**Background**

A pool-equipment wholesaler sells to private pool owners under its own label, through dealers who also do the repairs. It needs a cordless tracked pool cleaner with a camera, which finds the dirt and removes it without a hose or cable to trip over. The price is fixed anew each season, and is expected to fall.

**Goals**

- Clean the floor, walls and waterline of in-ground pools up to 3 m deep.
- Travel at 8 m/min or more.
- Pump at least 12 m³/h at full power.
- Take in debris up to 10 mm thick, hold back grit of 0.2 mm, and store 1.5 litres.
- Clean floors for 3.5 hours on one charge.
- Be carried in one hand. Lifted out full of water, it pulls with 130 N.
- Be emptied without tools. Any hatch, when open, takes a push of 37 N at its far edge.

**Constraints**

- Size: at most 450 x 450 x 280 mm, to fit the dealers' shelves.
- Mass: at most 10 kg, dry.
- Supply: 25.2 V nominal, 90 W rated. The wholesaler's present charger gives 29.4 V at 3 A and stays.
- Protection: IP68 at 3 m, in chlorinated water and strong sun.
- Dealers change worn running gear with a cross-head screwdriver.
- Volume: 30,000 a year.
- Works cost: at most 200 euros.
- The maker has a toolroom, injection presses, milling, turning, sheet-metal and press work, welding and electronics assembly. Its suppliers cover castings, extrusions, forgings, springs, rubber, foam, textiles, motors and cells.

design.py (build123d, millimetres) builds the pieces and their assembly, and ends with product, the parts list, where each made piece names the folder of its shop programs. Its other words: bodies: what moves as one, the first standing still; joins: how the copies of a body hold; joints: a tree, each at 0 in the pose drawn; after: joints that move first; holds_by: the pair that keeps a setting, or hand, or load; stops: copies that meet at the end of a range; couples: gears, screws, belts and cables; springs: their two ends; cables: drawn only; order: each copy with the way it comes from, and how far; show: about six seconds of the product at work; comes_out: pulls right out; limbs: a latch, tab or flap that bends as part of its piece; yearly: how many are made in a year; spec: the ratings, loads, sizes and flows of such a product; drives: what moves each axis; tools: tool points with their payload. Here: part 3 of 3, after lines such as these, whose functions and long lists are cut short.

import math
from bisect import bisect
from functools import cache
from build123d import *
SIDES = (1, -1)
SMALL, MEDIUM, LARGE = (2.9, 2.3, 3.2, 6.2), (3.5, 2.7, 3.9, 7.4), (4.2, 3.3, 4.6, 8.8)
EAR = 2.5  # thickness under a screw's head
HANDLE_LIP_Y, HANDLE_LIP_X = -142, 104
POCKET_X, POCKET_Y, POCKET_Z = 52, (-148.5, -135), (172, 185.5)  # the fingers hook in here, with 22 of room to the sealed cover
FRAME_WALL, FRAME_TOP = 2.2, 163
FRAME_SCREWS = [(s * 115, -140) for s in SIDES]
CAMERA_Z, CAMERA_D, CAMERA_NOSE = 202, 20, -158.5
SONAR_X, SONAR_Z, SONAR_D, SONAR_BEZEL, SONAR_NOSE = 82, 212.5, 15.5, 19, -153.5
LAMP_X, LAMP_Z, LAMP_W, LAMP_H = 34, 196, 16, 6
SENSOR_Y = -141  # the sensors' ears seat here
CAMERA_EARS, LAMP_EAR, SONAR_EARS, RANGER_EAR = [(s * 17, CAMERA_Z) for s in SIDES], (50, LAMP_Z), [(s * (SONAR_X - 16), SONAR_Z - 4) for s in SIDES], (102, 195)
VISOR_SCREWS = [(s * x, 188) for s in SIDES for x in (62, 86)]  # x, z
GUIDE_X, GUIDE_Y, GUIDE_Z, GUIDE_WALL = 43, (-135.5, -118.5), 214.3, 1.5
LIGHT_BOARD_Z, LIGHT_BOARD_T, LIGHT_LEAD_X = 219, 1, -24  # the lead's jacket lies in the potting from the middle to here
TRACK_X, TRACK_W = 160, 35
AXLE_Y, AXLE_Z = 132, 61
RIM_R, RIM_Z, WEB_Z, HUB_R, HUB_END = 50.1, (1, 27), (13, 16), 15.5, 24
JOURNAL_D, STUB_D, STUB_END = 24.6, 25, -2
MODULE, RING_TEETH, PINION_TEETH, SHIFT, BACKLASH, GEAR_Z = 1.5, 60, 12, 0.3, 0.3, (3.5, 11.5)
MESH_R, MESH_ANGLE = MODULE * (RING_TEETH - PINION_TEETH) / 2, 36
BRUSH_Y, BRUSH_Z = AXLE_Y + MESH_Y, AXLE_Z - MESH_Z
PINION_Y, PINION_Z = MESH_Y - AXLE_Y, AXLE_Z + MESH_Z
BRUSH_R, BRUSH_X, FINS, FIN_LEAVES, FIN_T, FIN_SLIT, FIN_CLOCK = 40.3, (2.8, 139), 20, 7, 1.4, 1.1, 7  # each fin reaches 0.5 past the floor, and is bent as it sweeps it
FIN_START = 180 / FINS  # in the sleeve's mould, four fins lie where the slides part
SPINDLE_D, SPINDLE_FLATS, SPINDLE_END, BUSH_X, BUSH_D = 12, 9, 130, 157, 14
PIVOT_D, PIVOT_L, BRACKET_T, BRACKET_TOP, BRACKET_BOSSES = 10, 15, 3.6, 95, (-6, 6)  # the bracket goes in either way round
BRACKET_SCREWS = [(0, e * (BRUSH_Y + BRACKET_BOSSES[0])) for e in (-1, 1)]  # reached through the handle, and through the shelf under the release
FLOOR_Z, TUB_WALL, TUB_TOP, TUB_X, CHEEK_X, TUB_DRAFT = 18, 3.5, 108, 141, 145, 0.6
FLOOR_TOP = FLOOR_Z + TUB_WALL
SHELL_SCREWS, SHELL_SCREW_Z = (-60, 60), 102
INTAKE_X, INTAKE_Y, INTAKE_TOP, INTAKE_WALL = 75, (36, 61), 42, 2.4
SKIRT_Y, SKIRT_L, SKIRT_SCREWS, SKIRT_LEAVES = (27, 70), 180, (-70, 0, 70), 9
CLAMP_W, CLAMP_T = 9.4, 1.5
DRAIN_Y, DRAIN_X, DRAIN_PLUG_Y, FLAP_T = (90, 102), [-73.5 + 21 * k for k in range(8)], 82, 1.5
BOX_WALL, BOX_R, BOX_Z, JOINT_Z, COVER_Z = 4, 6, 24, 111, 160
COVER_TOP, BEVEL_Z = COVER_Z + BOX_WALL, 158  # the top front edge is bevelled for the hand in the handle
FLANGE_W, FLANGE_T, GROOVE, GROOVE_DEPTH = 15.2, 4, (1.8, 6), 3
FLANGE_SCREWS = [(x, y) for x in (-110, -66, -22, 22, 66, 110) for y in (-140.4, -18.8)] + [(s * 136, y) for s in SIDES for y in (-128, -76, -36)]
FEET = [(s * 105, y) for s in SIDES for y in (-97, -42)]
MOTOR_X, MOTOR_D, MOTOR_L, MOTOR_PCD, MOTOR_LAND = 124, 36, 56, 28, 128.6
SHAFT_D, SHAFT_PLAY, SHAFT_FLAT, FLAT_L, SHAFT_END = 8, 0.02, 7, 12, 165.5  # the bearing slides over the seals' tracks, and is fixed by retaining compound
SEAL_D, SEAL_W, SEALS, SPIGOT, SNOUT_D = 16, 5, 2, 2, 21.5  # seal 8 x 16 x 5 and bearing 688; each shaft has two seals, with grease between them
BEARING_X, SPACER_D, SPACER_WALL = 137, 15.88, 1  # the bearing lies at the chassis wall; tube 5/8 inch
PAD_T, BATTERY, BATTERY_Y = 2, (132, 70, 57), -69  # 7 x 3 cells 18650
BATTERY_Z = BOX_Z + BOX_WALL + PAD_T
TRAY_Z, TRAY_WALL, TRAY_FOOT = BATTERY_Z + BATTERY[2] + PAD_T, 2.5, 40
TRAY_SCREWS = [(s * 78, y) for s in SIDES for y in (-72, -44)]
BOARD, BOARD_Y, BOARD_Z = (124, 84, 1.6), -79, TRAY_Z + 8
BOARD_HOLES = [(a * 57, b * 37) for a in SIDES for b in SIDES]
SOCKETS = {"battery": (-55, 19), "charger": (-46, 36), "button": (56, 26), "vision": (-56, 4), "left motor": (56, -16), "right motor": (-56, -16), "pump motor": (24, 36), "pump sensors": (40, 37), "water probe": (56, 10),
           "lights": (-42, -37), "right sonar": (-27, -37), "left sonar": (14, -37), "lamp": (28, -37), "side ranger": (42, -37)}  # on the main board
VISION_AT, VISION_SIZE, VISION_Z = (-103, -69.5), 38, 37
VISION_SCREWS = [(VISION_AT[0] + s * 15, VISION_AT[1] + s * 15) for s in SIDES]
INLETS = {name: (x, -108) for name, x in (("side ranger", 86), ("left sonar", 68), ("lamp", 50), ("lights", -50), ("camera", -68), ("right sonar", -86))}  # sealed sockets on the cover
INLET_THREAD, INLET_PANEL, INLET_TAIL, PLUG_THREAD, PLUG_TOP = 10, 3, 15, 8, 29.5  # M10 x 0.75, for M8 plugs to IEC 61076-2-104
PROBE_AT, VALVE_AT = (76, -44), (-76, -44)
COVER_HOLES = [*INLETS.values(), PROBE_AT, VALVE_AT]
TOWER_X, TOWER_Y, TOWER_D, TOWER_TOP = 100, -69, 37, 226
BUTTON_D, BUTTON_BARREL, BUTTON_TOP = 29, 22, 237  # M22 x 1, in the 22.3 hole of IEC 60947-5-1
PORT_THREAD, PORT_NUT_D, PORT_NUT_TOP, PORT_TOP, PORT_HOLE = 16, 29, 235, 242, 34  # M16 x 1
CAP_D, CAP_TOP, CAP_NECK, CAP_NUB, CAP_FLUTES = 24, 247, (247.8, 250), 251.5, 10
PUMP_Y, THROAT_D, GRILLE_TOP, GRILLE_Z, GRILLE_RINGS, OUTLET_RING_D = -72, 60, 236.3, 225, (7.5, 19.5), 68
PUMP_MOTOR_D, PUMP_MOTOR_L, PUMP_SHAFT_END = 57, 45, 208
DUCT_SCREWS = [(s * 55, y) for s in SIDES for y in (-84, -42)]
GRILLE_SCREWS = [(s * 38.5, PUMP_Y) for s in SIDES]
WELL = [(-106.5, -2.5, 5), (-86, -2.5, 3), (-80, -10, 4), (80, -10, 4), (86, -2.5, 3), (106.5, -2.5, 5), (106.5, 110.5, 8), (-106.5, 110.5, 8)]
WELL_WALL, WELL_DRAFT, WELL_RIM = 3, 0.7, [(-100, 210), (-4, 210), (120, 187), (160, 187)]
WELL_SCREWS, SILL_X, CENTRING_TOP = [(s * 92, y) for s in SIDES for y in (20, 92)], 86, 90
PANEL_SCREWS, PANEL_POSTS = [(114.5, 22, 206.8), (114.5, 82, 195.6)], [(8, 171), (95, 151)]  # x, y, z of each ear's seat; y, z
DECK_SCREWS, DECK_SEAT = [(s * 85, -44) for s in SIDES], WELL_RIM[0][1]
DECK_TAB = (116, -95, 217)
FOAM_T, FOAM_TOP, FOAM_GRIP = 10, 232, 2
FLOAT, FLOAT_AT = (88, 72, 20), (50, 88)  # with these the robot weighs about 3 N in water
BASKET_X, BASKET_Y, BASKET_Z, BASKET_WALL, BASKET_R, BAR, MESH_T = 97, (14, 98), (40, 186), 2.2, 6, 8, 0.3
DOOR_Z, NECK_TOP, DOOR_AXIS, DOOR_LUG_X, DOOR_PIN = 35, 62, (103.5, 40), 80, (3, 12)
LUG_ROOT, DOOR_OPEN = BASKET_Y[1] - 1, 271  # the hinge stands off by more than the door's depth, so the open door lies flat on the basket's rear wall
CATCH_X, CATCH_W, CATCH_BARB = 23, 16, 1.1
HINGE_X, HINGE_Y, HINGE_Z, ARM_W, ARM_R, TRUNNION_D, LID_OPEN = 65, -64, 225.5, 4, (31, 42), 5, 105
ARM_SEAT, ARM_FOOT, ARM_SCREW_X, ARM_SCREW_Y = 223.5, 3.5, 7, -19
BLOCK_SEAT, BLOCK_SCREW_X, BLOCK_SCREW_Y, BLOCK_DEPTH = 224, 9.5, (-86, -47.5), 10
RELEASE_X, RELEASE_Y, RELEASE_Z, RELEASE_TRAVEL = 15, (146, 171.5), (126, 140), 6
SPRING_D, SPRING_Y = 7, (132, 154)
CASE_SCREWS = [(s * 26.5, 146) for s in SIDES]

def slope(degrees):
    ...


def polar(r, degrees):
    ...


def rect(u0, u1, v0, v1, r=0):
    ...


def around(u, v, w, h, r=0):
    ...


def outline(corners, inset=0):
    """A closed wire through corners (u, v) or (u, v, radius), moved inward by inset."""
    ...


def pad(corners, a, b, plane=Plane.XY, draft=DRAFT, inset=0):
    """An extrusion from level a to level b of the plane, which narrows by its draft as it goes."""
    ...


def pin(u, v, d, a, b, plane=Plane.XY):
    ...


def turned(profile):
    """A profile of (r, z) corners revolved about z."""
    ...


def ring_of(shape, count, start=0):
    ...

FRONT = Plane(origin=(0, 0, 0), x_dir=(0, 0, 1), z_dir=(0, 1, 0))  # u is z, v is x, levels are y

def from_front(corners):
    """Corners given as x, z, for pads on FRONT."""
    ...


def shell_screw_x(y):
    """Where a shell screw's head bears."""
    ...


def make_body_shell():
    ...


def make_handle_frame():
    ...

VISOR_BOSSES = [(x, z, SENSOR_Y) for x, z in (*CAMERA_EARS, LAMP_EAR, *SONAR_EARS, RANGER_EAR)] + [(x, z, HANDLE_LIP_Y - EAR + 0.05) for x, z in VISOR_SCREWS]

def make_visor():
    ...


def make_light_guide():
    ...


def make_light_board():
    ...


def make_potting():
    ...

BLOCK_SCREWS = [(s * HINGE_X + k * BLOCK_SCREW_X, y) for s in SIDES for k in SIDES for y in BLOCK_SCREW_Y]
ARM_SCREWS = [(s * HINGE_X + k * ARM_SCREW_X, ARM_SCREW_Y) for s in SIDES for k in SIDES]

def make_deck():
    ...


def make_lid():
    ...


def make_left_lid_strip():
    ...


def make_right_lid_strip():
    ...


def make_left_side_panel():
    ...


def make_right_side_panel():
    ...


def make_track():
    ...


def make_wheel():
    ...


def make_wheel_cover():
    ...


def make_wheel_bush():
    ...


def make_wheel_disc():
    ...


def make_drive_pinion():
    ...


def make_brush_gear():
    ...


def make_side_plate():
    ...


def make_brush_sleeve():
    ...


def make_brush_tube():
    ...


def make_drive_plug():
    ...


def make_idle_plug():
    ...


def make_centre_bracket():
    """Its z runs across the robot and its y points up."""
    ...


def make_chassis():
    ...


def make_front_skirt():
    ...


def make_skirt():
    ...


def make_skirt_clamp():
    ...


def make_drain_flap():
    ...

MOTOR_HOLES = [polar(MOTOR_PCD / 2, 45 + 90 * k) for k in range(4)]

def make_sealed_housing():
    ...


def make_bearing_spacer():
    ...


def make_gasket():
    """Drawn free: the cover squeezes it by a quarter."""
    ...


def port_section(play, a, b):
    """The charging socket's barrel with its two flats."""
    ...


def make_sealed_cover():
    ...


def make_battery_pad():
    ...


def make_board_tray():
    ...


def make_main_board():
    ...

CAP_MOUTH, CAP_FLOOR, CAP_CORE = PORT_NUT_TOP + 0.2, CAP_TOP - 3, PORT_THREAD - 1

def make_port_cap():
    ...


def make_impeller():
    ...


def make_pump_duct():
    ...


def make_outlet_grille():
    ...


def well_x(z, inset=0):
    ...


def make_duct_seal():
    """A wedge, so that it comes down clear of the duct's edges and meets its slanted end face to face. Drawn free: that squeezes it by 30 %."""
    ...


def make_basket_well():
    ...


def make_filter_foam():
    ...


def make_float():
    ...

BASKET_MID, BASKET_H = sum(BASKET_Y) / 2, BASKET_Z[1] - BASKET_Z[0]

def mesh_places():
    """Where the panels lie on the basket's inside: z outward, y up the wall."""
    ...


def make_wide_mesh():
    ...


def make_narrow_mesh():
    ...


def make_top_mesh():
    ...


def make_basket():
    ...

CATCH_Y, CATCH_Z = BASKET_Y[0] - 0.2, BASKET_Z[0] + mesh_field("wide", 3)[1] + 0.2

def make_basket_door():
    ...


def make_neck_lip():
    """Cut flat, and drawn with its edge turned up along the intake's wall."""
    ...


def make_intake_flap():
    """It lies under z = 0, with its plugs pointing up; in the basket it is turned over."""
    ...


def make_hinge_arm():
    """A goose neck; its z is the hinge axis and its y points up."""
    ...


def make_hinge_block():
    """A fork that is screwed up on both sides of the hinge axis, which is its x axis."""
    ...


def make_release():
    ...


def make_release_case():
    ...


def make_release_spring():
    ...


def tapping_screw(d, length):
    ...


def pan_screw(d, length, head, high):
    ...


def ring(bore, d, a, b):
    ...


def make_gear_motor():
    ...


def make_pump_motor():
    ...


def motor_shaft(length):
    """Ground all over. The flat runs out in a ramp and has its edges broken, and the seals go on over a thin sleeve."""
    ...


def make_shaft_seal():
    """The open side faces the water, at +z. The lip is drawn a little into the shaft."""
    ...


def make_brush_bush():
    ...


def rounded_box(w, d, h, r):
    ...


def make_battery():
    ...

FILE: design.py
def make_vision_module():
    with BuildPart() as module:
        add([pad(around(0, 0, VISION_SIZE, VISION_SIZE, 2), 0, 1.6, draft=0), pad(around(0, -3, 18, 18), 1.6, 9, draft=0), *(pad(around(x, 13, 9, 5), 1.6, 7, draft=0) for x in (-11, 1))])
        add([pin(x - VISION_AT[0], y - VISION_AT[1], SMALL[2], 0, 2) for x, y in VISION_SCREWS], mode=Mode.SUBTRACT)
    return module.part


def with_ears(body, middle, ears):
    """A potted unit in the visor, with a lug from its middle to each of its screws."""
    with BuildPart() as unit:
        add(body)
        for x, z in ears:
            with BuildSketch(FRONT.offset(SENSOR_Y)):
                SlotCenterPoint(((z + middle[1]) / 2, (x + middle[0]) / 2), (z, x), 8)
            extrude(amount=EAR)
        add([pin(z, x, SMALL[2], SENSOR_Y, SENSOR_Y + EAR, FRONT) for x, z in ears], mode=Mode.SUBTRACT)
    return unit.part


def make_camera():
    r, nose = CAMERA_D / 2, CAMERA_NOSE
    barrel = turned([(0, nose + 3), (5.5, nose + 3), (6.5, nose + 0.8), (r - 1.6, nose + 0.8), (r - 1.6, nose), (r, nose, 0.7), (r, -147), (r + 2, -147), (r + 2, -126), (0, -126)])
    return with_ears(Pos(Z=CAMERA_Z) * FRONT.location * barrel, (0, CAMERA_Z), CAMERA_EARS)


def make_camera_lens():
    with BuildPart() as lens:
        with BuildSketch(Plane.XZ):
            with BuildLine():
                Polyline((0, 2.2), (0, 0), (5.2, 0), (5.2, 0.8))
                RadiusArc((5.2, 0.8), (0, 2.2), -10.4)
            make_face()
        revolve(axis=Axis.Z)
    return lens.part


def make_sonar():
    """It stands on its own axis, with its ear toward the middle."""
    reach = math.dist((SONAR_X, SONAR_Z), SONAR_EARS[0])
    return with_ears(pin(0, 0, SONAR_D, SONAR_NOSE + 0.2, -134, FRONT), (0, 0), [(-reach, 0)])


def make_lamp():
    nose = pad(from_front(around(LAMP_X, LAMP_Z, LAMP_W - 0.4, LAMP_H - 0.4, 2.3)), -152, -148, FRONT, 0)
    return with_ears([nose, pad(from_front(around(LAMP_X, LAMP_Z, LAMP_W + 4, LAMP_H + 4, 2)), -148, -134, FRONT, 0)], (LAMP_X, LAMP_Z), [LAMP_EAR])


def make_side_ranger():
    body = Solid.make_loft([Pos(Z=z) * outline([(105.5, SENSOR_Y), (x, SENSOR_Y), (x + 13.5, -118), (105.5, -118)]) for z, x in ((182, 117), (206, 107.5))], ruled=True)
    return with_ears(body, (107, RANGER_EAR[1]), [RANGER_EAR])


def hexagon_nut(flats, a, b):
    return pad([polar(flats / math.sqrt(3), 60 * k) for k in range(6)], a, b, draft=0)


def make_sensor_socket():
    r, bore = INLET_THREAD / 2, PLUG_THREAD / 2
    with BuildPart() as socket:
        add(turned([(0, -INLET_TAIL), (2.7, -INLET_TAIL), (2.7, -12), (r, -12), (r, 0), (6.5, 0), (6.5, 3), (bore, 3), (bore, -4), (0, -4)]))
    return socket.part


def cover_fitting(height):
    """A barrel that is held in the cover by a socket's nut, under a hexagon head."""
    return pin(0, 0, INLET_THREAD, -12, 0) + hexagon_nut(14, 0, height)


def make_water_probe():
    with BuildPart() as probe:
        add([cover_fitting(4), pin(0, 0, 5.4, -INLET_TAIL, -12)])
        add([pin(s * 4, 0, 2, 4, 10) for s in SIDES])
    return probe.part


def make_relief_valve():
    with BuildPart() as valve:
        add([cover_fitting(4), pin(0, 0, 12, 4, 10)])
        add([pin(0, 0, 5, -12, -2), *ring_of(pad(rect(4.5, 7, -1.5, 1.5), 5, 8, draft=0), 4)], mode=Mode.SUBTRACT)
    return valve.part


def make_socket_nut():
    with BuildPart() as nut:
        add(hexagon_nut(12, -INLET_PANEL - 2.5, -INLET_PANEL))
        add(pin(0, 0, INLET_THREAD, -10, 0), mode=Mode.SUBTRACT)
    return nut.part


def make_sensor_plug():
    r = PLUG_THREAD / 2
    with BuildPart() as body:
        add(turned([(0, -3.4), (r, -3.4), (r, 3), (5, 3), (5, 8), (4.2, 8), (4.2, 9), (5, 9), (5, 21), (2.6, PLUG_TOP), (0, PLUG_TOP)]))
    return body.part


def make_door_pin():
    r, length = DOOR_PIN[0] / 2, DOOR_PIN[1]
    with BuildPart() as dowel:
        add(turned([(0, -length), (r - 0.3, -length), (r, 0.9 - length), (r, 0), (2.6, 0), (2.6, 1.8, 1.6), (0, 1.8)]))
    return dowel.part


def make_button_nut():
    with BuildPart() as nut:
        add(turned(rect(BUTTON_BARREL / 2, 13.7, -7, -3)))
        add(ring_of(pad(rect(12.6, 15, -1.5, 1.5), -7, -3, draft=0), 4), mode=Mode.SUBTRACT)  # for a tube key
    return nut.part


def make_button_body():
    r, top = BUTTON_D / 2, BUTTON_TOP - TOWER_TOP - 0.5
    with BuildPart() as body:
        add(turned([(0, -24), (BUTTON_BARREL / 2 - 1, -24), (BUTTON_BARREL / 2 - 1, -12), (BUTTON_BARREL / 2, -12), (BUTTON_BARREL / 2, 0), (r, 0), (r, top - 1.2), (r - 1.4, top), (r - 2.3, top), (r - 2.3, top - 6.5), (0, top - 6.5)]))
        add([pad(around(s * 4, 0, 0.6, 3), -24, -29, draft=0) for s in SIDES])
    return body.part


def make_button_key():
    top = BUTTON_TOP - TOWER_TOP
    with BuildPart() as key:
        add(turned([(0, top - 5.5), (BUTTON_D / 2 - 2.4, top - 5.5), (BUTTON_D / 2 - 2.4, top, 1), (0, top)]))
    return key.part


def make_port_socket():
    r, top = PORT_THREAD / 2, PORT_TOP - TOWER_TOP
    with BuildPart() as socket:
        add(turned([(0, -14), (r - 1, -14), (r - 1, -6), (r + 3, -6), (r + 3, -3), (r, -3), (r, top - 0.5), (r - 0.5, top), (r - 2, top), (r - 2, top - 9), (0, top - 9)]))
        add(pin(0, 0, 2 * PORT_THREAD, -3, top) - port_section(0, -3, top), mode=Mode.SUBTRACT)
        add([pin(s * 2.8, 0, 1.6, a, b) for s in SIDES for a, b in ((top - 9, top - 2), (-14, -19))])
    return socket.part


def make_port_nut():
    with BuildPart() as nut:
        add(turned([(PORT_THREAD / 2, 0), (PORT_NUT_D / 2, 0), (PORT_NUT_D / 2, PORT_NUT_TOP - TOWER_TOP - 2), (CAP_D / 2, PORT_NUT_TOP - TOWER_TOP), (PORT_THREAD / 2, PORT_NUT_TOP - TOWER_TOP)]))
        add(ring_of(pin(PORT_NUT_D / 2, 0, 2, 0, 10), 24), mode=Mode.SUBTRACT)
    return nut.part


def facing(x, y, z, way):
    """A place whose z points that way."""
    return Plane(origin=(x, y, z), z_dir=way).location


def outboard(s, x, y, z, angle=0):
    """A place on side s whose z points outward and whose y points up."""
    return Plane(origin=(s * x, y, z), x_dir=(0, s, 0), z_dir=(s, 0, 0)).location * Rot(Z=angle)


UP, DOWN, AFT, AHEAD = (0, 0, 1), (0, 0, -1), (0, 1, 0), (0, -1, 0)
CORNERS = [(s, e) for s in SIDES for e in (-1, 1)]  # left front, left rear, right front, right rear


def at_wheels():
    return [outboard(s, TRACK_X, e * AXLE_Y, AXLE_Z) for s, e in CORNERS]


def at_brushes(x, angle=None):
    return [outboard(s, x, e * BRUSH_Y, BRUSH_Z, 90 + s * (90 - angle) if angle else s * e * 90 - 90 - s * e * MESH_ANGLE) for s, e in CORNERS]


def at_pinions(x):
    return [outboard(s, x, PINION_Y, PINION_Z, 90 - s * (90 - MESH_ANGLE)) for s in SIDES]


def at_motors(x):
    return [outboard(s, x, PINION_Y, PINION_Z) for s in SIDES]


if __name__ == "__main__":
    tiny, small, medium, large = tapping_screw(2.9, 9.5), tapping_screw(2.9, 13), tapping_screw(3.5, 13), tapping_screw(4.2, 16)
    sealing_screw, shaft_screw = pan_screw(3, 10, 6, 2.4), pan_screw(4, 10, 8, 3.1)
    copies = lambda places, piece: [place * piece for place in places]
    pump, meshes, inlets = Pos(0, PUMP_Y, COVER_Z), mesh_places(), [Pos(x, y, COVER_TOP) for x, y in INLETS.values()]
    button, port = Pos(TOWER_X, TOWER_Y, TOWER_TOP), Pos(-TOWER_X, TOWER_Y, TOWER_TOP)
    sonar_tilt = math.degrees(math.atan2(SONAR_Z - SONAR_EARS[0][1], SONAR_X - SONAR_EARS[0][0]))
    on_well = lambda s, y, z: outboard(s, well_x(z), y, z) * Rot(X=WELL_DRAFT)
    on_well_front = lambda y: Pos(0, y + FLOOR_TOP * slope(WELL_DRAFT)) * Rot(X=90 + WELL_DRAFT)
    assembly = Compound(children=[
        Pos() * make_chassis(),  # Chassis-1
        Pos(0, SKIRT_Y[0], FLOOR_Z) * Rot(Z=180) * make_front_skirt(),  # Front skirt-1
        Pos(0, SKIRT_Y[1], FLOOR_Z) * make_skirt(),  # Skirt-1
        *copies([Pos(0, y, FLOOR_Z - EAR - CLAMP_T) * Rot(Z=90) for y in SKIRT_Y], make_skirt_clamp()),  # Skirt clamp
        *[facing(x, y, FLOOR_Z - EAR - CLAMP_T, DOWN) * medium for x in SKIRT_SCREWS for y in SKIRT_Y],  # Skirt screw
        Pos(0, DRAIN_PLUG_Y, FLOOR_Z) * make_drain_flap(),  # Drain flap-1
        *copies(at_brushes(0, FIN_CLOCK - FIN_START), make_brush_sleeve()),  # Brush sleeve
        *copies(at_brushes(0), make_brush_tube()),  # Brush tube
        *copies(at_brushes(0), make_drive_plug()),  # Drive plug
        *copies(at_brushes(0), make_idle_plug()),  # Idle plug
        *copies(at_brushes(TRACK_X), make_brush_gear()),  # Brush gear
        *copies(at_brushes(SPINDLE_END + EAR), small),  # Brush screw
        *copies(at_brushes(BUSH_X), make_brush_bush()),  # Brush bush
        *copies([outboard(1, 0, e * BRUSH_Y, BRUSH_Z) for e in (-1, 1)], make_centre_bracket()),  # Centre bracket
        *[Pos(x, y, BRACKET_TOP + EAR) * medium for x, y in BRACKET_SCREWS],  # Bracket screw
        *copies(at_wheels(), make_wheel_bush()),  # Wheel bush
        *copies(at_wheels(), make_wheel()),  # Wheel
        *copies(at_wheels(), make_wheel_disc()),  # Wheel disc
        *[place * Pos(Z=STUB_END + EAR) * large for place in at_wheels()],  # Wheel screw
        *copies(at_wheels(), make_wheel_cover()),  # Wheel cover
        *copies([outboard(s, TRACK_X, 0, AXLE_Z) for s in SIDES], make_track()),  # Track
        *copies([outboard(s, TRACK_X, 0, AXLE_Z) for s in SIDES], make_side_plate()),  # Side plate
        Pos() * make_sealed_housing(),  # Sealed housing-1
        *[facing(x, y, FLOOR_Z, DOWN) * medium for x, y in FEET],  # Foot screw
        *copies(at_motors(MOTOR_X), make_gear_motor()),  # Gear motor
        *copies(at_pinions(MOTOR_X), motor_shaft(SHAFT_END - MOTOR_X)),  # Gear motor shaft
        *[place * Pos(u, v) * sealing_screw for place in at_motors(MOTOR_LAND) for u, v in MOTOR_HOLES],  # Gear motor screw
        *copies(at_motors(MOTOR_X + SPIGOT), make_bearing_spacer()),  # Bearing spacer
        *copies(at_motors(BEARING_X), ring(11.4, SEAL_D, 0, SEAL_W)),  # Bearing outer ring
        *copies(at_motors(BEARING_X), ring(SHAFT_D, 10.6, 0, SEAL_W)),  # Bearing inner ring
        *copies([seat * Pos(Z=k * SEAL_W) for seat in (*at_motors(BEARING_X + SEAL_W), pump * Pos(Z=SPIGOT)) for k in range(SEALS)], make_shaft_seal()),  # Shaft seal
        *copies(at_pinions(TRACK_X), make_drive_pinion()),  # Drive pinion
        *copies([*at_pinions(SHAFT_END + EAR), Pos(0, PUMP_Y, PUMP_SHAFT_END + EAR)], shaft_screw),  # Shaft screw
        *copies([Pos(0, BATTERY_Y, z) for z in (BATTERY_Z - PAD_T, TRAY_Z - PAD_T - 1)], make_battery_pad()),  # Battery pad
        Pos(0, BATTERY_Y, BATTERY_Z) * make_battery(),  # Battery-1
        Pos() * make_board_tray(),  # Board tray-1
        *[Pos(x, y, TRAY_FOOT + EAR) * medium for x, y in TRAY_SCREWS],  # Tray screw
        Pos(0, BOARD_Y, BOARD_Z) * make_main_board(),  # Main board-1
        *[Pos(x, BOARD_Y + y, BOARD_Z + BOARD[2]) * tiny for x, y in BOARD_HOLES],  # Board screw
        Pos(*VISION_AT, VISION_Z) * make_vision_module(),  # Vision module-1
        *[Pos(x, y, VISION_Z + 1.6) * tiny for x, y in VISION_SCREWS],  # Vision screw
        Pos(-VISION_AT[0], VISION_AT[1], BOX_Z + BOX_WALL) * rounded_box(32, 42, 10, 6),  # Desiccant-1
        Pos() * make_gasket(),  # Gasket-1
        Pos() * make_sealed_cover(),  # Sealed cover-1
        *[Pos(x, y, JOINT_Z + FLANGE_T) * medium for x, y in FLANGE_SCREWS],  # Flange screw
        pump * make_pump_motor(),  # Pump motor-1
        pump * motor_shaft(PUMP_SHAFT_END - COVER_Z),  # Pump motor shaft-1
        *[Pos(u, PUMP_Y + v, COVER_TOP) * sealing_screw for u, v in MOTOR_HOLES],  # Pump motor screw
        Pos(0, PUMP_Y) * make_impeller(),  # Impeller-1

        Pos() * make_pump_duct(),  # Pump duct-1
        *[Pos(x, y, COVER_TOP + EAR) * medium for x, y in DUCT_SCREWS],  # Duct screw
        *copies(inlets, make_sensor_socket()),  # Sensor socket
        Pos(*PROBE_AT, COVER_TOP) * make_water_probe(),  # Water probe-1
        Pos(*VALVE_AT, COVER_TOP) * make_relief_valve(),  # Relief valve-1
        *copies([Pos(x, y, COVER_TOP) for x, y in COVER_HOLES], make_socket_nut()),  # Socket nut
        *copies(inlets, make_sensor_plug()),  # Sensor plug
        button * make_button_body(),  # Button-1
        button * make_button_key(),  # Button key-1
        button * make_button_nut(),  # Button nut-1
        port * make_port_socket(),  # Port socket-1
        port * make_port_nut(),  # Port nut-1
        port * ring(PORT_THREAD - 5, CAP_CORE + 0.5, PORT_TOP - TOWER_TOP, CAP_FLOOR + 0.4 - TOWER_TOP),  # Cap seal-1
        Pos(-TOWER_X, TOWER_Y) * make_port_cap(),  # Port cap-1
        Pos() * make_body_shell(),  # Body shell-1
        *[outboard(s, shell_screw_x(y), y, SHELL_SCREW_Z) * medium for s in SIDES for y in SHELL_SCREWS],  # Shell screw
        Pos() * make_handle_frame(),  # Handle frame-1
        *[facing(x, y, FRAME_TOP, DOWN) * tiny for x, y in FRAME_SCREWS],  # Frame screw
        Pos() * make_visor(),  # Visor-1
        *[facing(x, HANDLE_LIP_Y - 0.05, z, AFT) * tiny for x, z in VISOR_SCREWS],  # Visor screw
        Pos() * make_camera(),  # Camera-1
        facing(0, CAMERA_NOSE + 3, CAMERA_Z, AHEAD) * make_camera_lens(),  # Camera lens-1
        *copies([Pos(s * SONAR_X, 0, SONAR_Z) * Rot(Y=90 - s * 90 - s * sonar_tilt) for s in SIDES], make_sonar()),  # Sonar
        Pos() * make_lamp(),  # Lamp-1
        Pos() * make_side_ranger(),  # Side ranger-1
        *[facing(x, y + EAR, z, AFT) * tiny for x, z, y in VISOR_BOSSES if y == SENSOR_Y],  # Sensor screw
        Pos() * make_light_guide(),  # Light guide-1
        Pos(0, sum(GUIDE_Y) / 2, LIGHT_BOARD_Z) * make_light_board(),  # Light board-1
        Pos() * make_potting(),  # Potting-1
        Pos() * make_release(),  # Release-1
        facing(0, SPRING_Y[0], RELEASE_Z[0] + SPRING_D / 2 + 0.1, AFT) * make_release_spring(),  # Release spring-1
        Pos() * make_release_case(),  # Release case-1
        *[Pos(x, y, RELEASE_Z[0] + EAR) * tiny for x, y in CASE_SCREWS],  # Case screw
        Pos() * make_basket_well(),  # Basket well-1
        *[facing(x, y, FLOOR_Z, DOWN) * medium for x, y in WELL_SCREWS],  # Well screw
        *copies([on_well(s, *FLOAT_AT) for s in SIDES], make_float()),  # Float
        on_well_front(WELL[2][1]) * make_duct_seal(),  # Duct seal-1
        on_well_front(WELL[0][1] + WELL_WALL + FOAM_T) * make_filter_foam(),  # Filter foam-1
        Pos() * make_basket(),  # Basket-1
        *copies(meshes["wide"], make_wide_mesh()),  # Wide mesh
        *copies(meshes["narrow"], make_narrow_mesh()),  # Narrow mesh
        meshes["top"][0] * make_top_mesh(),  # Top mesh-1
        Pos() * make_basket_door(),  # Basket door-1
        Pos(0, 0, DOOR_Z) * make_neck_lip(),  # Neck lip-1
        *copies([outboard(s, DOOR_LUG_X + 4.7, *DOOR_AXIS) for s in SIDES], make_door_pin()),  # Door pin
        Pos(0, INTAKE_Y[0] + 0.5, NECK_TOP) * Rot(X=180) * make_intake_flap(),  # Intake flap-1
        Pos() * make_deck(),  # Deck-1
        *[facing(x, y, DECK_SEAT - EAR, DOWN) * medium for x, y in DECK_SCREWS],  # Deck screw
        Pos(0, PUMP_Y) * make_outlet_grille(),  # Outlet grille-1
        *[facing(x, y, GRILLE_Z - EAR, DOWN) * tiny for x, y in GRILLE_SCREWS],  # Grille screw
        Pos() * make_left_side_panel(),  # Left side panel-1
        Pos() * make_right_side_panel(),  # Right side panel-1
        *[Pos(s * x, y, z + EAR) * medium for s in SIDES for x, y, z in PANEL_SCREWS],  # Panel screw
        *[facing(s * DECK_TAB[0], DECK_TAB[1], DECK_TAB[2] - EAR, DOWN) * tiny for s in SIDES],  # Tab screw
        Pos() * make_lid(),  # Lid-1
        Pos() * make_left_lid_strip(),  # Left lid strip-1
        Pos() * make_right_lid_strip(),  # Right lid strip-1
        *copies([outboard(1, s * HINGE_X, HINGE_Y, HINGE_Z) for s in SIDES], make_hinge_arm()),  # Hinge arm
        *[facing(x, y, ARM_SEAT - ARM_FOOT, DOWN) * tiny for x, y in ARM_SCREWS],  # Arm screw
        *copies([Pos(s * HINGE_X, HINGE_Y, HINGE_Z) for s in SIDES], make_hinge_block()),  # Hinge block
        *[facing(x, y, BLOCK_SEAT - EAR, DOWN) * tiny for x, y in BLOCK_SCREWS],  # Block screw
    ])


WHITE, GREY, DARK, BLUE, BLACK = "#e6e6ea plastic", "#83848d plastic", "#55565c plastic", "#1f4586 plastic", "#1b1b1f plastic"
MADE = {  # material, finish
    "Chassis": ("PC-ABS", "#6c6c72 plastic"), "Body shell": ("ASA", WHITE), "Deck": ("ASA", WHITE), "Lid": ("ASA", WHITE),
    "Left side panel": ("ASA", GREY), "Right side panel": ("ASA", GREY), "Left lid strip": ("ASA", BLUE), "Right lid strip": ("ASA", BLUE),
    "Handle frame": ("ASA", BLUE), "Outlet grille": ("ASA", BLUE), "Visor": ("PC", BLACK), "Light guide": ("PC", "white plastic"), "Port cap": ("PP", BLACK),
    "Track": ("TPU", "#76757c rubber"), "Wheel": ("acetal (POM)", DARK), "Wheel cover": ("ASA", GREY), "Side plate": ("ASA", GREY),
    "Wheel bush": ("HDPE", "white plastic"), "Wheel disc": ("ABS", DARK),
    "Drive pinion": ("acetal (POM)", "white plastic"), "Brush gear": ("acetal (POM)", "white plastic"),  # the water lubricates acetal on acetal; PA6 would swell in it
    "Brush sleeve": ("TPE", "#1d1d21 rubber"), "Brush tube": ("PVC", DARK), "Drive plug": ("ABS", BLACK), "Idle plug": ("ABS", BLACK), "Centre bracket": ("acetal (POM)", BLACK),
    "Skirt": ("TPE", "black rubber"), "Front skirt": ("TPE", "black rubber"), "Skirt clamp": ("stainless steel 316", "stainless steel"), "Drain flap": ("rubber EPDM", "black rubber"), "Intake flap": ("rubber EPDM", "black rubber"),
    "Sealed housing": ("PBT-GF30", "#75757a plastic"), "Sealed cover": ("PBT-GF30", "#75757a plastic"), "Gasket": ("silicone", "red rubber"), "Bearing spacer": ("aluminium 6061-T6", "aluminium"),
    "Board tray": ("ABS V0", BLACK), "Main board": ("FR4", "green"), "Light board": ("FR4", "green"),
    "Impeller": ("PP-GF30", BLACK), "Pump duct": ("ABS", BLUE), "Basket well": ("ABS", DARK), "Basket": ("PP", "white plastic"), "Basket door": ("PP", "white plastic"), "Neck lip": ("TPE", "black rubber"),
    "Float": ("foam", "white foam"), "Duct seal": ("foam", "black foam"), "Battery pad": ("foam", "black foam"),  # closed-cell PE and EPDM
    "Filter foam": ("foam", "black foam"),  # open-cell polyurethane
    "Wide mesh": ("fabric", "light grey fabric"), "Narrow mesh": ("fabric", "light grey fabric"), "Top mesh": ("fabric", "light grey fabric"),  # woven nylon of 180 microns
    "Hinge arm": ("PBT-GF30", BLACK), "Hinge block": ("PBT-GF30", BLACK), "Release": ("acetal (POM)", GREY), "Release case": ("ABS", BLACK), "Release spring": ("stainless steel 304", "stainless steel")}
SCREWS = {"TAPPING 2.9x9.5": ("Board", "Vision", "Frame", "Visor", "Sensor", "Case", "Grille", "Tab", "Arm", "Block"), "TAPPING 2.9x13": ("Brush",), "TAPPING 4.2x16": ("Wheel",), "ISO7045 M4x10": ("Shaft",),
          "TAPPING 3.5x13": ("Skirt", "Bracket", "Foot", "Tray", "Flange", "Duct", "Shell", "Well", "Deck", "Panel")}


def thread(male, d, pitch, start, end, x=0, y=0):
    return {"male": male, "d": d, "pitch": pitch, "from": [x, y, start], "to": [x, y, end]}


def unit(name, material, finish, grams, *threads):
    return {"bought": name, "material": material, "finish": finish, "grams": grams, **({"threads": list(threads)} if threads else {})}


def some(name, count, first=1):
    return [f"{name}-{k}" for k in range(first, first + count)]


def put(names, way=None, travel=30, **more):
    return {"put": names if isinstance(names, list) else [names], **({"from": list(way), "travel": travel} if way else {}), **more}


def put_sides(name, each, travel):
    """The left copies from the left, then the right ones from the right."""
    return [put(some(name, each, 1 + k * each), (s, 0, 0), travel) for k, s in enumerate(SIDES)]


def lead(d, start, first_way, *points):
    """A cable from start through the points; it goes down into the last one, and straight down a tower."""
    path = [Vector(p) for p in (start, *points)]
    plumb = lambda a, b: (a.X, a.Y) == (b.X, b.Y)
    ways = [first_way, *(DOWN if plumb(a, b) or plumb(b, c) else tuple((c - a).normalized()) for a, b, c in zip(path, path[1:], path[2:])), DOWN]
    return {"d": d, "finish": "black rubber", "through": [["frame", list(point), list(way)] for point, way in zip(path, ways)]}


def plug(name, height=7):
    """The top of a socket on the main board."""
    return SOCKETS[name][0], BOARD_Y + SOCKETS[name][1], BOARD_Z + BOARD[2] + height


def wet_end(name):
    """Where a lead of the visor enters its plug on the sealed cover."""
    return *INLETS[name], COVER_TOP + PLUG_TOP


def dry_end(name):
    """The solder ends of that socket."""
    return *INLETS[name], COVER_TOP - INLET_TAIL


# Both motors come from their maker with a long stainless shaft, flatted and tapped, and a spigot of 16
GEAR_MOTOR = "brushless planetary gear motor 36 mm, 24 V 12 W, 27:1, 140 rpm, 0.5 N m, Hall sensors, stainless shaft"
PUMP_MOTOR = "brushless pump motor 57 mm, 24 V 50 W, 3000 rpm, 0.16 N m, Hall sensors, stainless shaft"
BUTTON = "sealed push button M22, momentary, IP68, 30 V 2 A, with sealing ring"  # a short press steps through the modes, and a long one switches on or off
CAMERA = "potted camera module 2 MP, 5 V 1 W, IP68"
FACE_THREADS = [thread(False, 3, 0.5, 0, -7, u, v) for u, v in MOTOR_HOLES]
SEALING_SCREW = unit("sealing screw M3 x 10, pan head with O-ring, A4", "stainless steel 316", "stainless steel", 0.9, thread(True, 3, 0.5, 0, -10))
CORNER_NAMES = ["left front", "left rear", "right front", "right rear"]
RATIO = RING_TEETH / PINION_TEETH
X, UP_THE_WELL = [1, 0, 0], [0, -slope(WELL_DRAFT), 1]
OPEN = {"release": RELEASE_TRAVEL, "lid": LID_OPEN}

product = {
    "name": "Cordless tracked pool cleaner with camera",
    "yearly": 30000,
    "pieces": {
        **{name: {"folder": name.lower().replace(" ", "_"), "material": material, "finish": finish} for name, (material, finish) in MADE.items()},
        "Port cap": {"folder": "port_cap", "material": MADE["Port cap"][0], "finish": BLACK, "threads": [thread(False, PORT_THREAD, 1, CAP_MOUTH, PORT_TOP + 0.3)]},
        **{f"{use} screw": {"bought": size, "material": "stainless steel 316", "finish": "stainless steel"} for size, uses in SCREWS.items() for use in uses},
        "Gear motor screw": SEALING_SCREW,
        "Pump motor screw": SEALING_SCREW,
        "Gear motor": unit(GEAR_MOTOR, "steel", "steel", 300, *FACE_THREADS),
        "Gear motor shaft": unit(GEAR_MOTOR, "stainless steel 316", "stainless steel", 18, thread(False, 4, 0.7, SHAFT_END - MOTOR_X, SHAFT_END - MOTOR_X - 10)),
        "Pump motor": unit(PUMP_MOTOR, "steel", "blackened steel", 480, *FACE_THREADS),
        "Pump motor shaft": unit(PUMP_MOTOR, "stainless steel 316", "stainless steel", 21, thread(False, 4, 0.7, PUMP_SHAFT_END - COVER_Z, PUMP_SHAFT_END - COVER_Z - 10)),
        "Bearing outer ring": {"bought": "BEARING 688"},
        "Bearing inner ring": {"bought": "BEARING 688"},
        "Shaft seal": unit("rotary shaft seal 8 x 16 x 5, FKM, stainless spring", "rubber FKM", "black rubber", 1.6),
        "Brush bush": unit("flanged plain bush 12 x 14 x 15, flange 20, plastic", "PPS with solid lubricant", "dark grey plastic", 1.1),
        "Battery": unit("lithium-ion battery pack 25.2 V 7.8 Ah, 7S3P 18650, with protection board and thermistor", "cells in shrink sleeve", "blue plastic", 1100),
        "Vision module": unit("vision processor module 38 x 38, 5 V 2 W, with Bluetooth and heat sink", "FR4", "green", 22),
        "Desiccant": unit("silica gel bag 10 g, self-adhesive", "paper", "white", 10),
        "Sensor socket": unit("panel socket M8 A, 4 pins, front mount, 30 V 3 A, IP68, with sealing ring", "stainless steel 316", "stainless steel", 6,
                              thread(True, INLET_THREAD, 0.75, 0, -12), thread(False, PLUG_THREAD, 1, 3, -4)),
        "Water probe": unit("water sensor M10 x 0.75, two stainless electrodes, 3.3 V, IP68, with sealing ring", "PBT", "black plastic", 4, thread(True, INLET_THREAD, 0.75, 0, -12)),
        "Relief valve": unit("pressure relief valve M10 x 0.75, opens outward at 0.3 bar, IP68, with sealing ring", "PBT", "black plastic", 3, thread(True, INLET_THREAD, 0.75, 0, -12)),
        "Socket nut": unit("panel nut M10 x 0.75", "brass", "nickel", 1, thread(False, INLET_THREAD, 0.75, -INLET_PANEL, -INLET_PANEL - 2.5)),
        # Each plug is moulded onto the lead of its unit in the visor; it is keyed, and only its ring turns
        "Sensor plug": unit("moulded cable plug M8 A, 4 pins, 30 V 3 A, IP68, stainless ring", "TPU", "black plastic", 5, thread(True, PLUG_THREAD, 1, 3, -3.4)),
        "Button": unit(BUTTON, "PA6", BLACK, 16, thread(True, BUTTON_BARREL, 1, 0, -12)),
        "Button key": unit(BUTTON, "PC", "#2c2c32 plastic", 3),
        "Button nut": unit("slotted ring nut M22 x 1", "brass", "nickel", 6, thread(False, BUTTON_BARREL, 1, -3, -7)),
        "Port socket": unit("charging socket M16 x 1 with two flats, 2 pins, 30 V 5 A, IP68, with sealing ring", "PA6", "black plastic", 9, thread(True, PORT_THREAD, 1, -3, PORT_TOP - TOWER_TOP)),
        "Port nut": unit("knurled ring nut M16 x 1", "PA6", BLACK, 4, thread(False, PORT_THREAD, 1, 0, PORT_NUT_TOP - TOWER_TOP)),
        "Cap seal": unit("sealing washer 11 x 15.5 x 2.4, silicone", "silicone", "black rubber", 0.3),
        "Camera": unit(CAMERA, "PC", BLACK, 24),
        "Camera lens": unit(CAMERA, "glass", "#2a3550 plastic", 1),
        "Sonar": unit("potted underwater ultrasonic ranger, 5 V 0.1 W, IP68", "PBT", "#26262b plastic", 12),
        "Lamp": unit("potted LED lamp 5 V 0.5 W, IP68", "PC", "#08080a plastic", 6),
        "Side ranger": unit("potted optical side ranger, 5 V 0.1 W, IP68", "PC", "#08080a plastic", 11),
        "Potting": unit("polyurethane potting resin", "resin", "black plastic", 6),
        "Door pin": unit("grooved pin 3 x 12, round head, A4, ISO 8746", "stainless steel 316", "stainless steel", 0.8)},
    "bodies": {
        "frame": ["Chassis-1"],
        **{f"{corner} wheel": [f"Wheel-{k}", f"Wheel cover-{k}"] for k, corner in enumerate(CORNER_NAMES, 1)},
        **{f"{corner} brush": [f"{piece}-{k}" for piece in ("Brush sleeve", "Brush tube", "Drive plug", "Idle plug", "Brush gear", "Brush screw")] for k, corner in enumerate(CORNER_NAMES, 1)},
        **{f"{side} pinion": [f"{piece}-{k}" for piece in ("Drive pinion", "Gear motor shaft", "Shaft screw", "Bearing inner ring")] for k, side in enumerate(("left", "right"), 1)},
        "impeller": ["Impeller-1", "Pump motor shaft-1", "Shaft screw-3"],
        "lid": ["Lid-1", "Left lid strip-1", "Right lid strip-1", *some("Hinge arm", 2), *some("Arm screw", 4)],
        "release": ["Release-1"],
        "button": ["Button key-1"],
        "cap": ["Port cap-1", "Cap seal-1"],
        "foam": ["Filter foam-1"],
        "basket": ["Basket-1", *some("Wide mesh", 2), *some("Narrow mesh", 2), "Top mesh-1", *some("Door pin", 2)],
        "door": ["Basket door-1", "Neck lip-1", "Intake flap-1"]},
    "joins": [
        # The sleeves are stretched on, the plugs cemented, the flaps pulled through, and strips, pads, floats and duct seal are stuck on
        *([f"{a}-{k}", f"{b}-{k}", how] for k in range(1, 5) for a, b, how in (("Wheel cover", "Wheel", "snap"), ("Brush sleeve", "Brush tube", "press"), ("Drive plug", "Brush tube", "glue"), ("Idle plug", "Brush tube", "glue"))),
        *([bush, "Chassis-1", "press"] for bush in some("Brush bush", 4)),
        *([plate, "Chassis-1", "snap"] for plate in some("Side plate", 2)),
        *([part, "Sealed housing-1", "press"] for part in some("Shaft seal", 2 * SEALS) + some("Bearing outer ring", 2)),
        *([f"Bearing inner ring-{k}", f"Gear motor shaft-{k}", "glue"] for k in (1, 2)),
        *([seal, "Sealed cover-1", "press"] for seal in some("Shaft seal", SEALS, 2 * SEALS + 1)),
        ["Desiccant-1", "Sealed housing-1", "glue"], ["Battery pad-1", "Sealed housing-1", "glue"], ["Battery pad-2", "Battery-1", "glue"],
        ["Drain flap-1", "Chassis-1", "snap"], ["Intake flap-1", "Basket door-1", "snap"], ["Neck lip-1", "Basket door-1", "weld"],
        ["Light guide-1", "Visor-1", "weld"], ["Potting-1", "Light guide-1", "glue"], ["Potting-1", "Light board-1", "glue"],
        ["Left lid strip-1", "Lid-1", "glue"], ["Right lid strip-1", "Lid-1", "glue"], ["Cap seal-1", "Port cap-1", "press"],
        *([foam, "Basket well-1", "glue"] for foam in (*some("Float", 2), "Duct seal-1")),
        *(["Basket-1", mesh, "overmould"] for mesh in (*some("Wide mesh", 2), *some("Narrow mesh", 2), "Top mesh-1")),
        *([dowel, "Basket-1", "press"] for dowel in some("Door pin", 2))],
    "joints": [
        *({"name": f"{corner} wheel", "type": "hinge", "on": "frame", "moves": f"{corner} wheel", "at": [s * (TRACK_X + WEB_Z[0]), e * AXLE_Y, AXLE_Z], "axis": X} for corner, (s, e) in zip(CORNER_NAMES, CORNERS)),
        *({"name": f"{corner} brush", "type": "hinge", "on": "frame", "moves": f"{corner} brush", "at": [s * CHEEK_X, e * BRUSH_Y, BRUSH_Z], "axis": X} for corner, (s, e) in zip(CORNER_NAMES, CORNERS)),
        *({"name": f"{side} pinion", "type": "hinge", "on": "frame", "moves": f"{side} pinion", "at": [s * MOTOR_LAND, PINION_Y, PINION_Z], "axis": X} for side, s in zip(("left", "right"), SIDES)),
        {"name": "impeller", "type": "hinge", "on": "frame", "moves": "impeller", "at": [0, PUMP_Y, COVER_Z], "axis": UP},
        {"name": "button", "type": "slide", "on": "frame", "moves": "button", "at": [TOWER_X, TOWER_Y, BUTTON_TOP], "axis": DOWN, "range": [0, 1.5]},
        {"name": "release", "type": "slide", "on": "frame", "moves": "release", "at": [0, RELEASE_Y[0], sum(RELEASE_Z) / 2], "axis": AHEAD, "range": [0, RELEASE_TRAVEL]},
        {"name": "lid", "type": "hinge", "on": "frame", "moves": "lid", "at": [HINGE_X, HINGE_Y, HINGE_Z], "axis": X, "range": [0, LID_OPEN], "after": {"release": RELEASE_TRAVEL}},
        {"name": "basket", "type": "slide", "on": "frame", "moves": "basket", "at": [0, BASKET_MID, BASKET_Z[1]], "axis": UP, "range": [0, 230], "after": OPEN, "comes_out": True, "holds_by": "hand"},
        {"name": "foam", "type": "slide", "on": "frame", "moves": "foam", "at": [0, 0, FOAM_TOP], "axis": UP_THE_WELL, "range": [0, 230], "after": OPEN, "comes_out": True, "holds_by": ["Filter foam-1", "Basket well-1"]},
        {"name": "cap", "type": "screw", "on": "frame", "moves": "cap", "at": [-TOWER_X, TOWER_Y, PORT_TOP], "axis": UP, "pitch": 1, "range": [0, 2520], "comes_out": True},
        {"name": "door", "type": "hinge", "on": "basket", "moves": "door", "at": [DOOR_LUG_X, *DOOR_AXIS], "axis": X, "range": [0, DOOR_OPEN], "after": {**OPEN, "basket": 230, "door catch": 6}, "holds_by": ["Basket door-1", "Basket-1"]}],
    "limbs": [
        {"name": "door catch", "of": "Basket door-1", "box": [[CATCH_X - CATCH_W / 2 - 1, 0, DOOR_Z + 2.2], [CATCH_X + CATCH_W / 2 + 1, CATCH_Y + 1.4, 60]], "at": [CATCH_X, CATCH_Y - 0.8, DOOR_Z + 2.2], "axis": X, "range": [0, 6]},
        {"name": "intake flap", "of": "Intake flap-1", "box": [[-90, -40, -FLAP_T - 1], [90, -4, 1]], "at": [0, INTAKE_Y[0] + 4.5, NECK_TOP + FLAP_T / 2], "axis": X, "range": [0, 70]},
        {"name": "drain flap", "of": "Drain flap-1", "box": [[-100, 6.5, -FLAP_T - 1], [100, 40, 1]], "at": [0, DRAIN_PLUG_Y + 6.5, FLOOR_Z - FLAP_T / 2], "axis": [-1, 0, 0], "range": [0, 60]}],
    "stops": [
        {"joint": "release", "at": 0, "between": ["Release-1", "Release case-1"]}, {"joint": "release", "at": RELEASE_TRAVEL, "between": ["Release-1", "Release case-1"]},
        {"joint": "lid", "at": 0, "between": ["Lid-1", "Basket well-1"]}, {"joint": "lid", "at": LID_OPEN, "between": ["Hinge arm-1", "Deck-1"]},
        {"joint": "basket", "at": 0, "between": ["Basket door-1", "Basket well-1"]}, {"joint": "door", "at": 0, "between": ["Basket door-1", "Basket-1"]}],
    "springs": [{"copy": "Release spring-1", "from": ["frame", [0, SPRING_Y[0], RELEASE_Z[0] + SPRING_D / 2 + 0.1]], "to": ["release", [0, SPRING_Y[1], RELEASE_Z[0] + SPRING_D / 2 + 0.1]]}],
    "couples": [
        *({"follows": f"{side} pinion", "drive": f"{side} front wheel", "ratio": RATIO, "between": [f"Drive pinion-{k}", f"Wheel-{2 * k - 1}"]} for k, side in enumerate(("left", "right"), 1)),
        *({"follows": f"{side} rear wheel", "drive": f"{side} front wheel", "between": [f"Wheel-{2 * k}", f"Wheel-{2 * k - 1}"], "belt": f"Track-{k}"} for k, side in enumerate(("left", "right"), 1)),
        *({"follows": f"{corner} brush", "drive": f"{corner} wheel", "ratio": RATIO, "between": [f"Brush gear-{k}", f"Wheel-{k}"]} for k, corner in enumerate(CORNER_NAMES, 1))],
    "drives": [
        *({"joint": f"{side} front wheel", "by": [f"Gear motor-{k}", f"Gear motor shaft-{k}"], "rated": 2.2, "peak": 5, "speed": 168} for k, side in enumerate(("left", "right"), 1)),
        {"joint": "impeller", "by": ["Pump motor-1", "Pump motor shaft-1"], "rated": 0.16, "peak": 0.3, "speed": 18000}],
    "tools": [{"on": "Basket-1", "at": [0, BASKET_MID, NECK_TOP], "payload_kg": 1}],
    # Rails: the pack gives 25.2 V through its protection board, a 10 A fuse and a power switch (90 W or 3.6 A rated, 7.1 A peak). The button or the charger closes that switch, and the controller holds it.
    # The controller reads the button, and opens the switch after a long press, at the end of a run, on a low pack, on a leak, or after 3 minutes out of the water. That cuts all drives and rails.
    # The charger brings 29.4 V, 3 A through the port and a two-way switch, which the controller closes only while the pack's thermistor reads 0 to 45 C. The lights show the charge, and the motors are locked out.
    # The controller's converter is fed through diodes by the pack or by the charger, so it also starts the charge of a pack whose protection has opened.
    # A 3 A converter makes 5 V (1 A), and a second one 3.3 V (0.1 A) for the controller alone. The leads that run in the water get their 5 V through self-resetting fuses, and their signals pass resistors.
    # Each motor has a DRV8312 (6.5 A peak, gates on 12 V), a current shunt, and three Hall inputs for sine commutation. Their enables are pulled low, and they run only while the water probe is wet. There are no brakes or fans.
    # The gear motors take up to 0.6 A, limited to 1.4 A, on XH plugs, and the pump up to 2.4 A, limited to 4.1 A, on a VH plug.
    # When both gear motors take their 15 W, the controller holds the pump to 55 W, so that the whole stays at 90 W.
    # Running time: full power is for the walls. On the floor the pump turns at 2,400 rpm and takes 31 W, the tracks 14 W and the electronics 5 W, so 90 % of the pack's 197 Wh lasts 3.5 hours at 50 W.
    # Sonars, side ranger, lamp and lights each have a socket and a pin of the controller; the camera goes to the vision module, and that to the controller's serial port.
    "cables": [
        lead(4, (-BATTERY[0] / 2, -92, 52), (-1, 0, 0), (-82, -82, 54), (-82, -68, 80), (-81, -62, 112), (-68, -60, 125), plug("battery", 11)),
        lead(3.5, (-TOWER_X, TOWER_Y, TOWER_TOP - 19), DOWN, (-TOWER_X, TOWER_Y, COVER_Z), (-66, -50, 138), plug("charger", 11)),
        lead(2.5, (TOWER_X, TOWER_Y, TOWER_TOP - 29), DOWN, (TOWER_X, TOWER_Y, COVER_Z), (74, -58, 132), plug("button")),
        *(lead(3.5, (s * 82, PINION_Y, PINION_Z + MOTOR_D / 2), UP, (s * 69, -99, 120), plug(f"{side} motor")) for side, s in zip(("left", "right"), SIDES)),
        lead(3.5, (PUMP_MOTOR_D / 2, PUMP_Y, 144), X, (42, -60, 143), (30, -45, 132), plug("pump motor", 11)),
        lead(2.5, (PUMP_MOTOR_D / 2, PUMP_Y, 128), X, (44, -60, 126), plug("pump sensors", 6)),
        lead(2.5, (VISION_AT[0] + 1, VISION_AT[1] + 13, VISION_Z + 7), UP, (-97, -66, 85), (-86, -74, 112), (-68, -75, 119), plug("vision")),
        lead(3.2, (0, -126, CAMERA_Z + 2), AFT, (-16, -113, 206), (-40, -101, 211), (-60, -103, 211), wet_end("camera")),
        lead(3.2, (LIGHT_LEAD_X, -123, GUIDE_Z), (-1, 0, -1), (-41, -116, 208), wet_end("lights")),
        lead(3.2, (-SONAR_X, -134, SONAR_Z), AFT, (-84, -116, 211), wet_end("right sonar")),
        lead(3.2, (SONAR_X, -134, SONAR_Z), AFT, (74, -117, 212), wet_end("left sonar")),
        lead(3.2, (LAMP_X, -134, LAMP_Z), AFT, (35, -123, 202), (43, -114, 209), wet_end("lamp")),
        lead(3.2, (112, -118, 195), AFT, (108, -104, 201), (95, -103, 210), wet_end("side ranger")),
        lead(2.5, dry_end("camera"), DOWN, (-92, -92, 122), (-112, -68, 90), (VISION_AT[0] - 11, VISION_AT[1] + 13, VISION_Z + 7)),
        lead(2.5, dry_end("lights"), DOWN, (-46, -111, 128), plug("lights")),
        lead(2.5, dry_end("right sonar"), DOWN, (-72, -118, 134), (-40, -121, 128), plug("right sonar")),
        lead(2.5, dry_end("left sonar"), DOWN, (56, -101, 134), (26, -108, 128), plug("left sonar")),
        lead(2.5, dry_end("lamp"), DOWN, (39, -114, 129), plug("lamp")),
        lead(2.5, dry_end("side ranger"), DOWN, (74, -116, 134), (52, -118, 126), plug("side ranger")),
        lead(2.5, (*PROBE_AT, COVER_TOP - INLET_TAIL), DOWN, (72, -50, 134), (60, -66, 124), plug("water probe", 6))],
    "order": [
        put("Chassis-1"), put("Drain flap-1", DOWN), put(["Front skirt-1", "Skirt-1"], DOWN), put(some("Skirt clamp", 2), DOWN), put(some("Skirt screw", 6), DOWN), *put_sides("Brush bush", 2, 20),
        *({"group": f"brush {k}", "steps": [put(f"Brush tube-{k}"), put(f"Brush sleeve-{k}", (s, 0, 0), 140), put(f"Drive plug-{k}", (s, 0, 0)), put(f"Idle plug-{k}", (-s, 0, 0))]} for k, (s, _) in enumerate(CORNERS, 1)),
        *(step for k in (1, 2) for step in (
            {"group": f"roller {k}", "steps": [put(f"Centre bracket-{k}"), put(f"@brush {k}", X), put(f"@brush {k + 2}", (-1, 0, 0))]}, put(f"@roller {k}", DOWN, 100))),
        put(some("Bracket screw", 2), UP), *put_sides("Brush gear", 2, 45), *put_sides("Brush screw", 2, 60),
        {"group": "cover", "steps": [
            put("Sealed cover-1"), put(["Pump motor-1", "Pump motor shaft-1"], DOWN, 110), put(some("Pump motor screw", 4), UP), *(put(seal, UP, 50) for seal in some("Shaft seal", SEALS, 2 * SEALS + 1)),
            put([*some("Sensor socket", len(INLETS)), "Water probe-1", "Relief valve-1"], UP), put(some("Socket nut", len(COVER_HOLES)), DOWN, 60), put(["Button-1", "Button key-1"], UP, 35), put("Button nut-1", DOWN, 120),
            put("Port socket-1", DOWN, 140), put("Port nut-1", UP), put("Impeller-1", UP), put("Shaft screw-3", UP)]},
        {"group": "sealed unit", "steps": [
            put("Sealed housing-1"), put(["Vision module-1", "Desiccant-1"], UP, 90), put(some("Vision screw", 2), UP, 90),
            *(step for k, s in enumerate(SIDES, 1) for step in (
                put([f"Gear motor-{k}", f"Gear motor shaft-{k}"], path=[[-s * 45, 0, 0], [0, 0, 60]]), put(some("Gear motor screw", 4, 4 * k - 3), (s, 0, 0)),
                put(f"Bearing spacer-{k}", (s, 0, 0), 45), put([f"Bearing outer ring-{k}", f"Bearing inner ring-{k}"], (s, 0, 0), 45),
                *(put(seal, (s, 0, 0), 40) for seal in some("Shaft seal", SEALS, SEALS * (k - 1) + 1)), put(f"Drive pinion-{k}", (s, 0, 0)), put(f"Shaft screw-{k}", (s, 0, 0)))),
            put("Battery pad-1", UP, 90), put("Battery-1", UP, 90), put("Battery pad-2", UP),
            put("Board tray-1", UP, 80), put(some("Tray screw", 4), UP, 80), put("Main board-1", UP), put(some("Board screw", 4), UP),
            put("Gasket-1", UP), put("@cover", UP), put(some("Flange screw", len(FLANGE_SCREWS)), UP, 60), put("Pump duct-1", UP, 70), put(some("Duct screw", 4), UP, 70)]},
        put("@sealed unit", UP, 100), put(some("Foot screw", 4), DOWN),
        {"group": "visor", "steps": [
            put("Visor-1"), put("Light guide-1", DOWN), put("Light board-1", DOWN), put("Potting-1", in_place="poured"),
            put(["Camera-1", "Camera lens-1"], AFT, 70), put([*some("Sonar", 2), "Lamp-1", "Side ranger-1"], AFT, 70), put(some("Sensor screw", 6), AFT, 60)]},
        {"group": "shell", "steps": [
            put("Body shell-1"), put("Handle frame-1", AFT, 50), put(some("Frame screw", 2), DOWN, 110), put("@visor", (0, -1, 0.2), 70), put(some("Visor screw", 4), AFT),
            put("Release-1", UP), put("Release spring-1", AHEAD), put("Release case-1", UP), put(some("Case screw", 2), UP)]},
        put("@shell", UP, 200), *put_sides("Shell screw", 2, 30), put(some("Sensor plug", len(INLETS)), UP, 80),
        {"group": "basket", "steps": [
            put("Basket-1"), put([*some("Wide mesh", 2), *some("Narrow mesh", 2), "Top mesh-1"], DOWN, 160),  # the meshes are laid in the mould before the frame is shot
            {"group": "door", "steps": [put("Basket door-1"), put("Neck lip-1", DOWN), put("Intake flap-1", UP)]}, put("@door", DOWN, 40), *put_sides("Door pin", 1, 30)]},
        {"group": "lid", "steps": [put("Lid-1"), put(["Left lid strip-1", "Right lid strip-1"], UP), put(some("Hinge arm", 2), DOWN), put(some("Arm screw", 4), DOWN, 50)]},
        {"group": "deck", "steps": [
            put("Deck-1"), put("Outlet grille-1", DOWN), put(some("Grille screw", 2), DOWN),
            put("@lid", path=[[0, 0, -6], [0, 40, 0], [0, 0, 80]], turn={"at": [0, HINGE_Y, HINGE_Z], "axis": X, "angle": 80}), put(some("Hinge block", 2), path=[[0, 0, -8], [0, -25, 0], [0, 0, -40]]), put(some("Block screw", len(BLOCK_SCREWS)), DOWN, 60)]},
        {"group": "top", "steps": [
            put("Basket well-1"), put("Duct seal-1", AHEAD, 60), *put_sides("Float", 1, 30), put("Left side panel-1", X), put("Right side panel-1", (-1, 0, 0)), put(some("Panel screw", 2 * len(PANEL_SCREWS)), UP),
            put("Filter foam-1", UP_THE_WELL, 210), put("@basket", UP, 210), put("@deck", UP, 120), put(some("Deck screw", 2), DOWN), put(some("Tab screw", 2), DOWN)]},
        put("@top", UP, 240, aside={"Release-1": [0, -RELEASE_TRAVEL, 0]}), put(some("Well screw", 4), DOWN),  # the lid's edge pushes the release aside by its bevel
        *put_sides("Wheel bush", 2, 30), *put_sides("Wheel", 2, 40), *put_sides("Wheel disc", 2, 40), *put_sides("Wheel screw", 2, 50),
        *put_sides("Track", 1, 45), *put_sides("Wheel cover", 2, 20), *put_sides("Side plate", 1, 65),  # each track is stretched over its wheels' flanges
        {"group": "cap", "steps": [put("Port cap-1"), put("Cap seal-1", DOWN)]}, put("@cap", UP)],
    "show": [
        {"move": {"button": 1.5}, "seconds": 0.3}, {"light": True, "seconds": 0.3},
        {"move": {"left front wheel": 360, "right front wheel": 360, "impeller": 2880, "intake flap": 60}, "seconds": 2.2, "steady": True},
        {"move": {"left front wheel": 540, "right front wheel": 180, "impeller": 4320}, "seconds": 1.2, "steady": True},
        {"move": {"release": RELEASE_TRAVEL, "intake flap": 0}, "seconds": 0.3}, {"move": {"lid": LID_OPEN}, "seconds": 0.9}, {"move": {"basket": 200}, "seconds": 0.9}],
    "spec": {"size": [390, 400, 255], "grams": 9000, "volts": 25.2, "watts": 90, "ip": 68, "run_hours": 3.5,
             "loads": [{"on": "Body shell-1", "newtons": 130, "way": [0, -0.87, 0.5], "at": [0, POCKET_Y[0], sum(POCKET_Z) / 2]},  # lifted full of water by its handle
                       {"joint": "lid", "newtons": 37}],  # pushed against its stops; the robot tips at about 20 N
             "flows": [{"of": "water", "bar": 0.05, "in": [0, sum(INTAKE_Y) / 2, FLOOR_TOP], "out": [0, PUMP_Y + 12, GRILLE_Z + 5], "open": {"intake flap": 70}}]}}
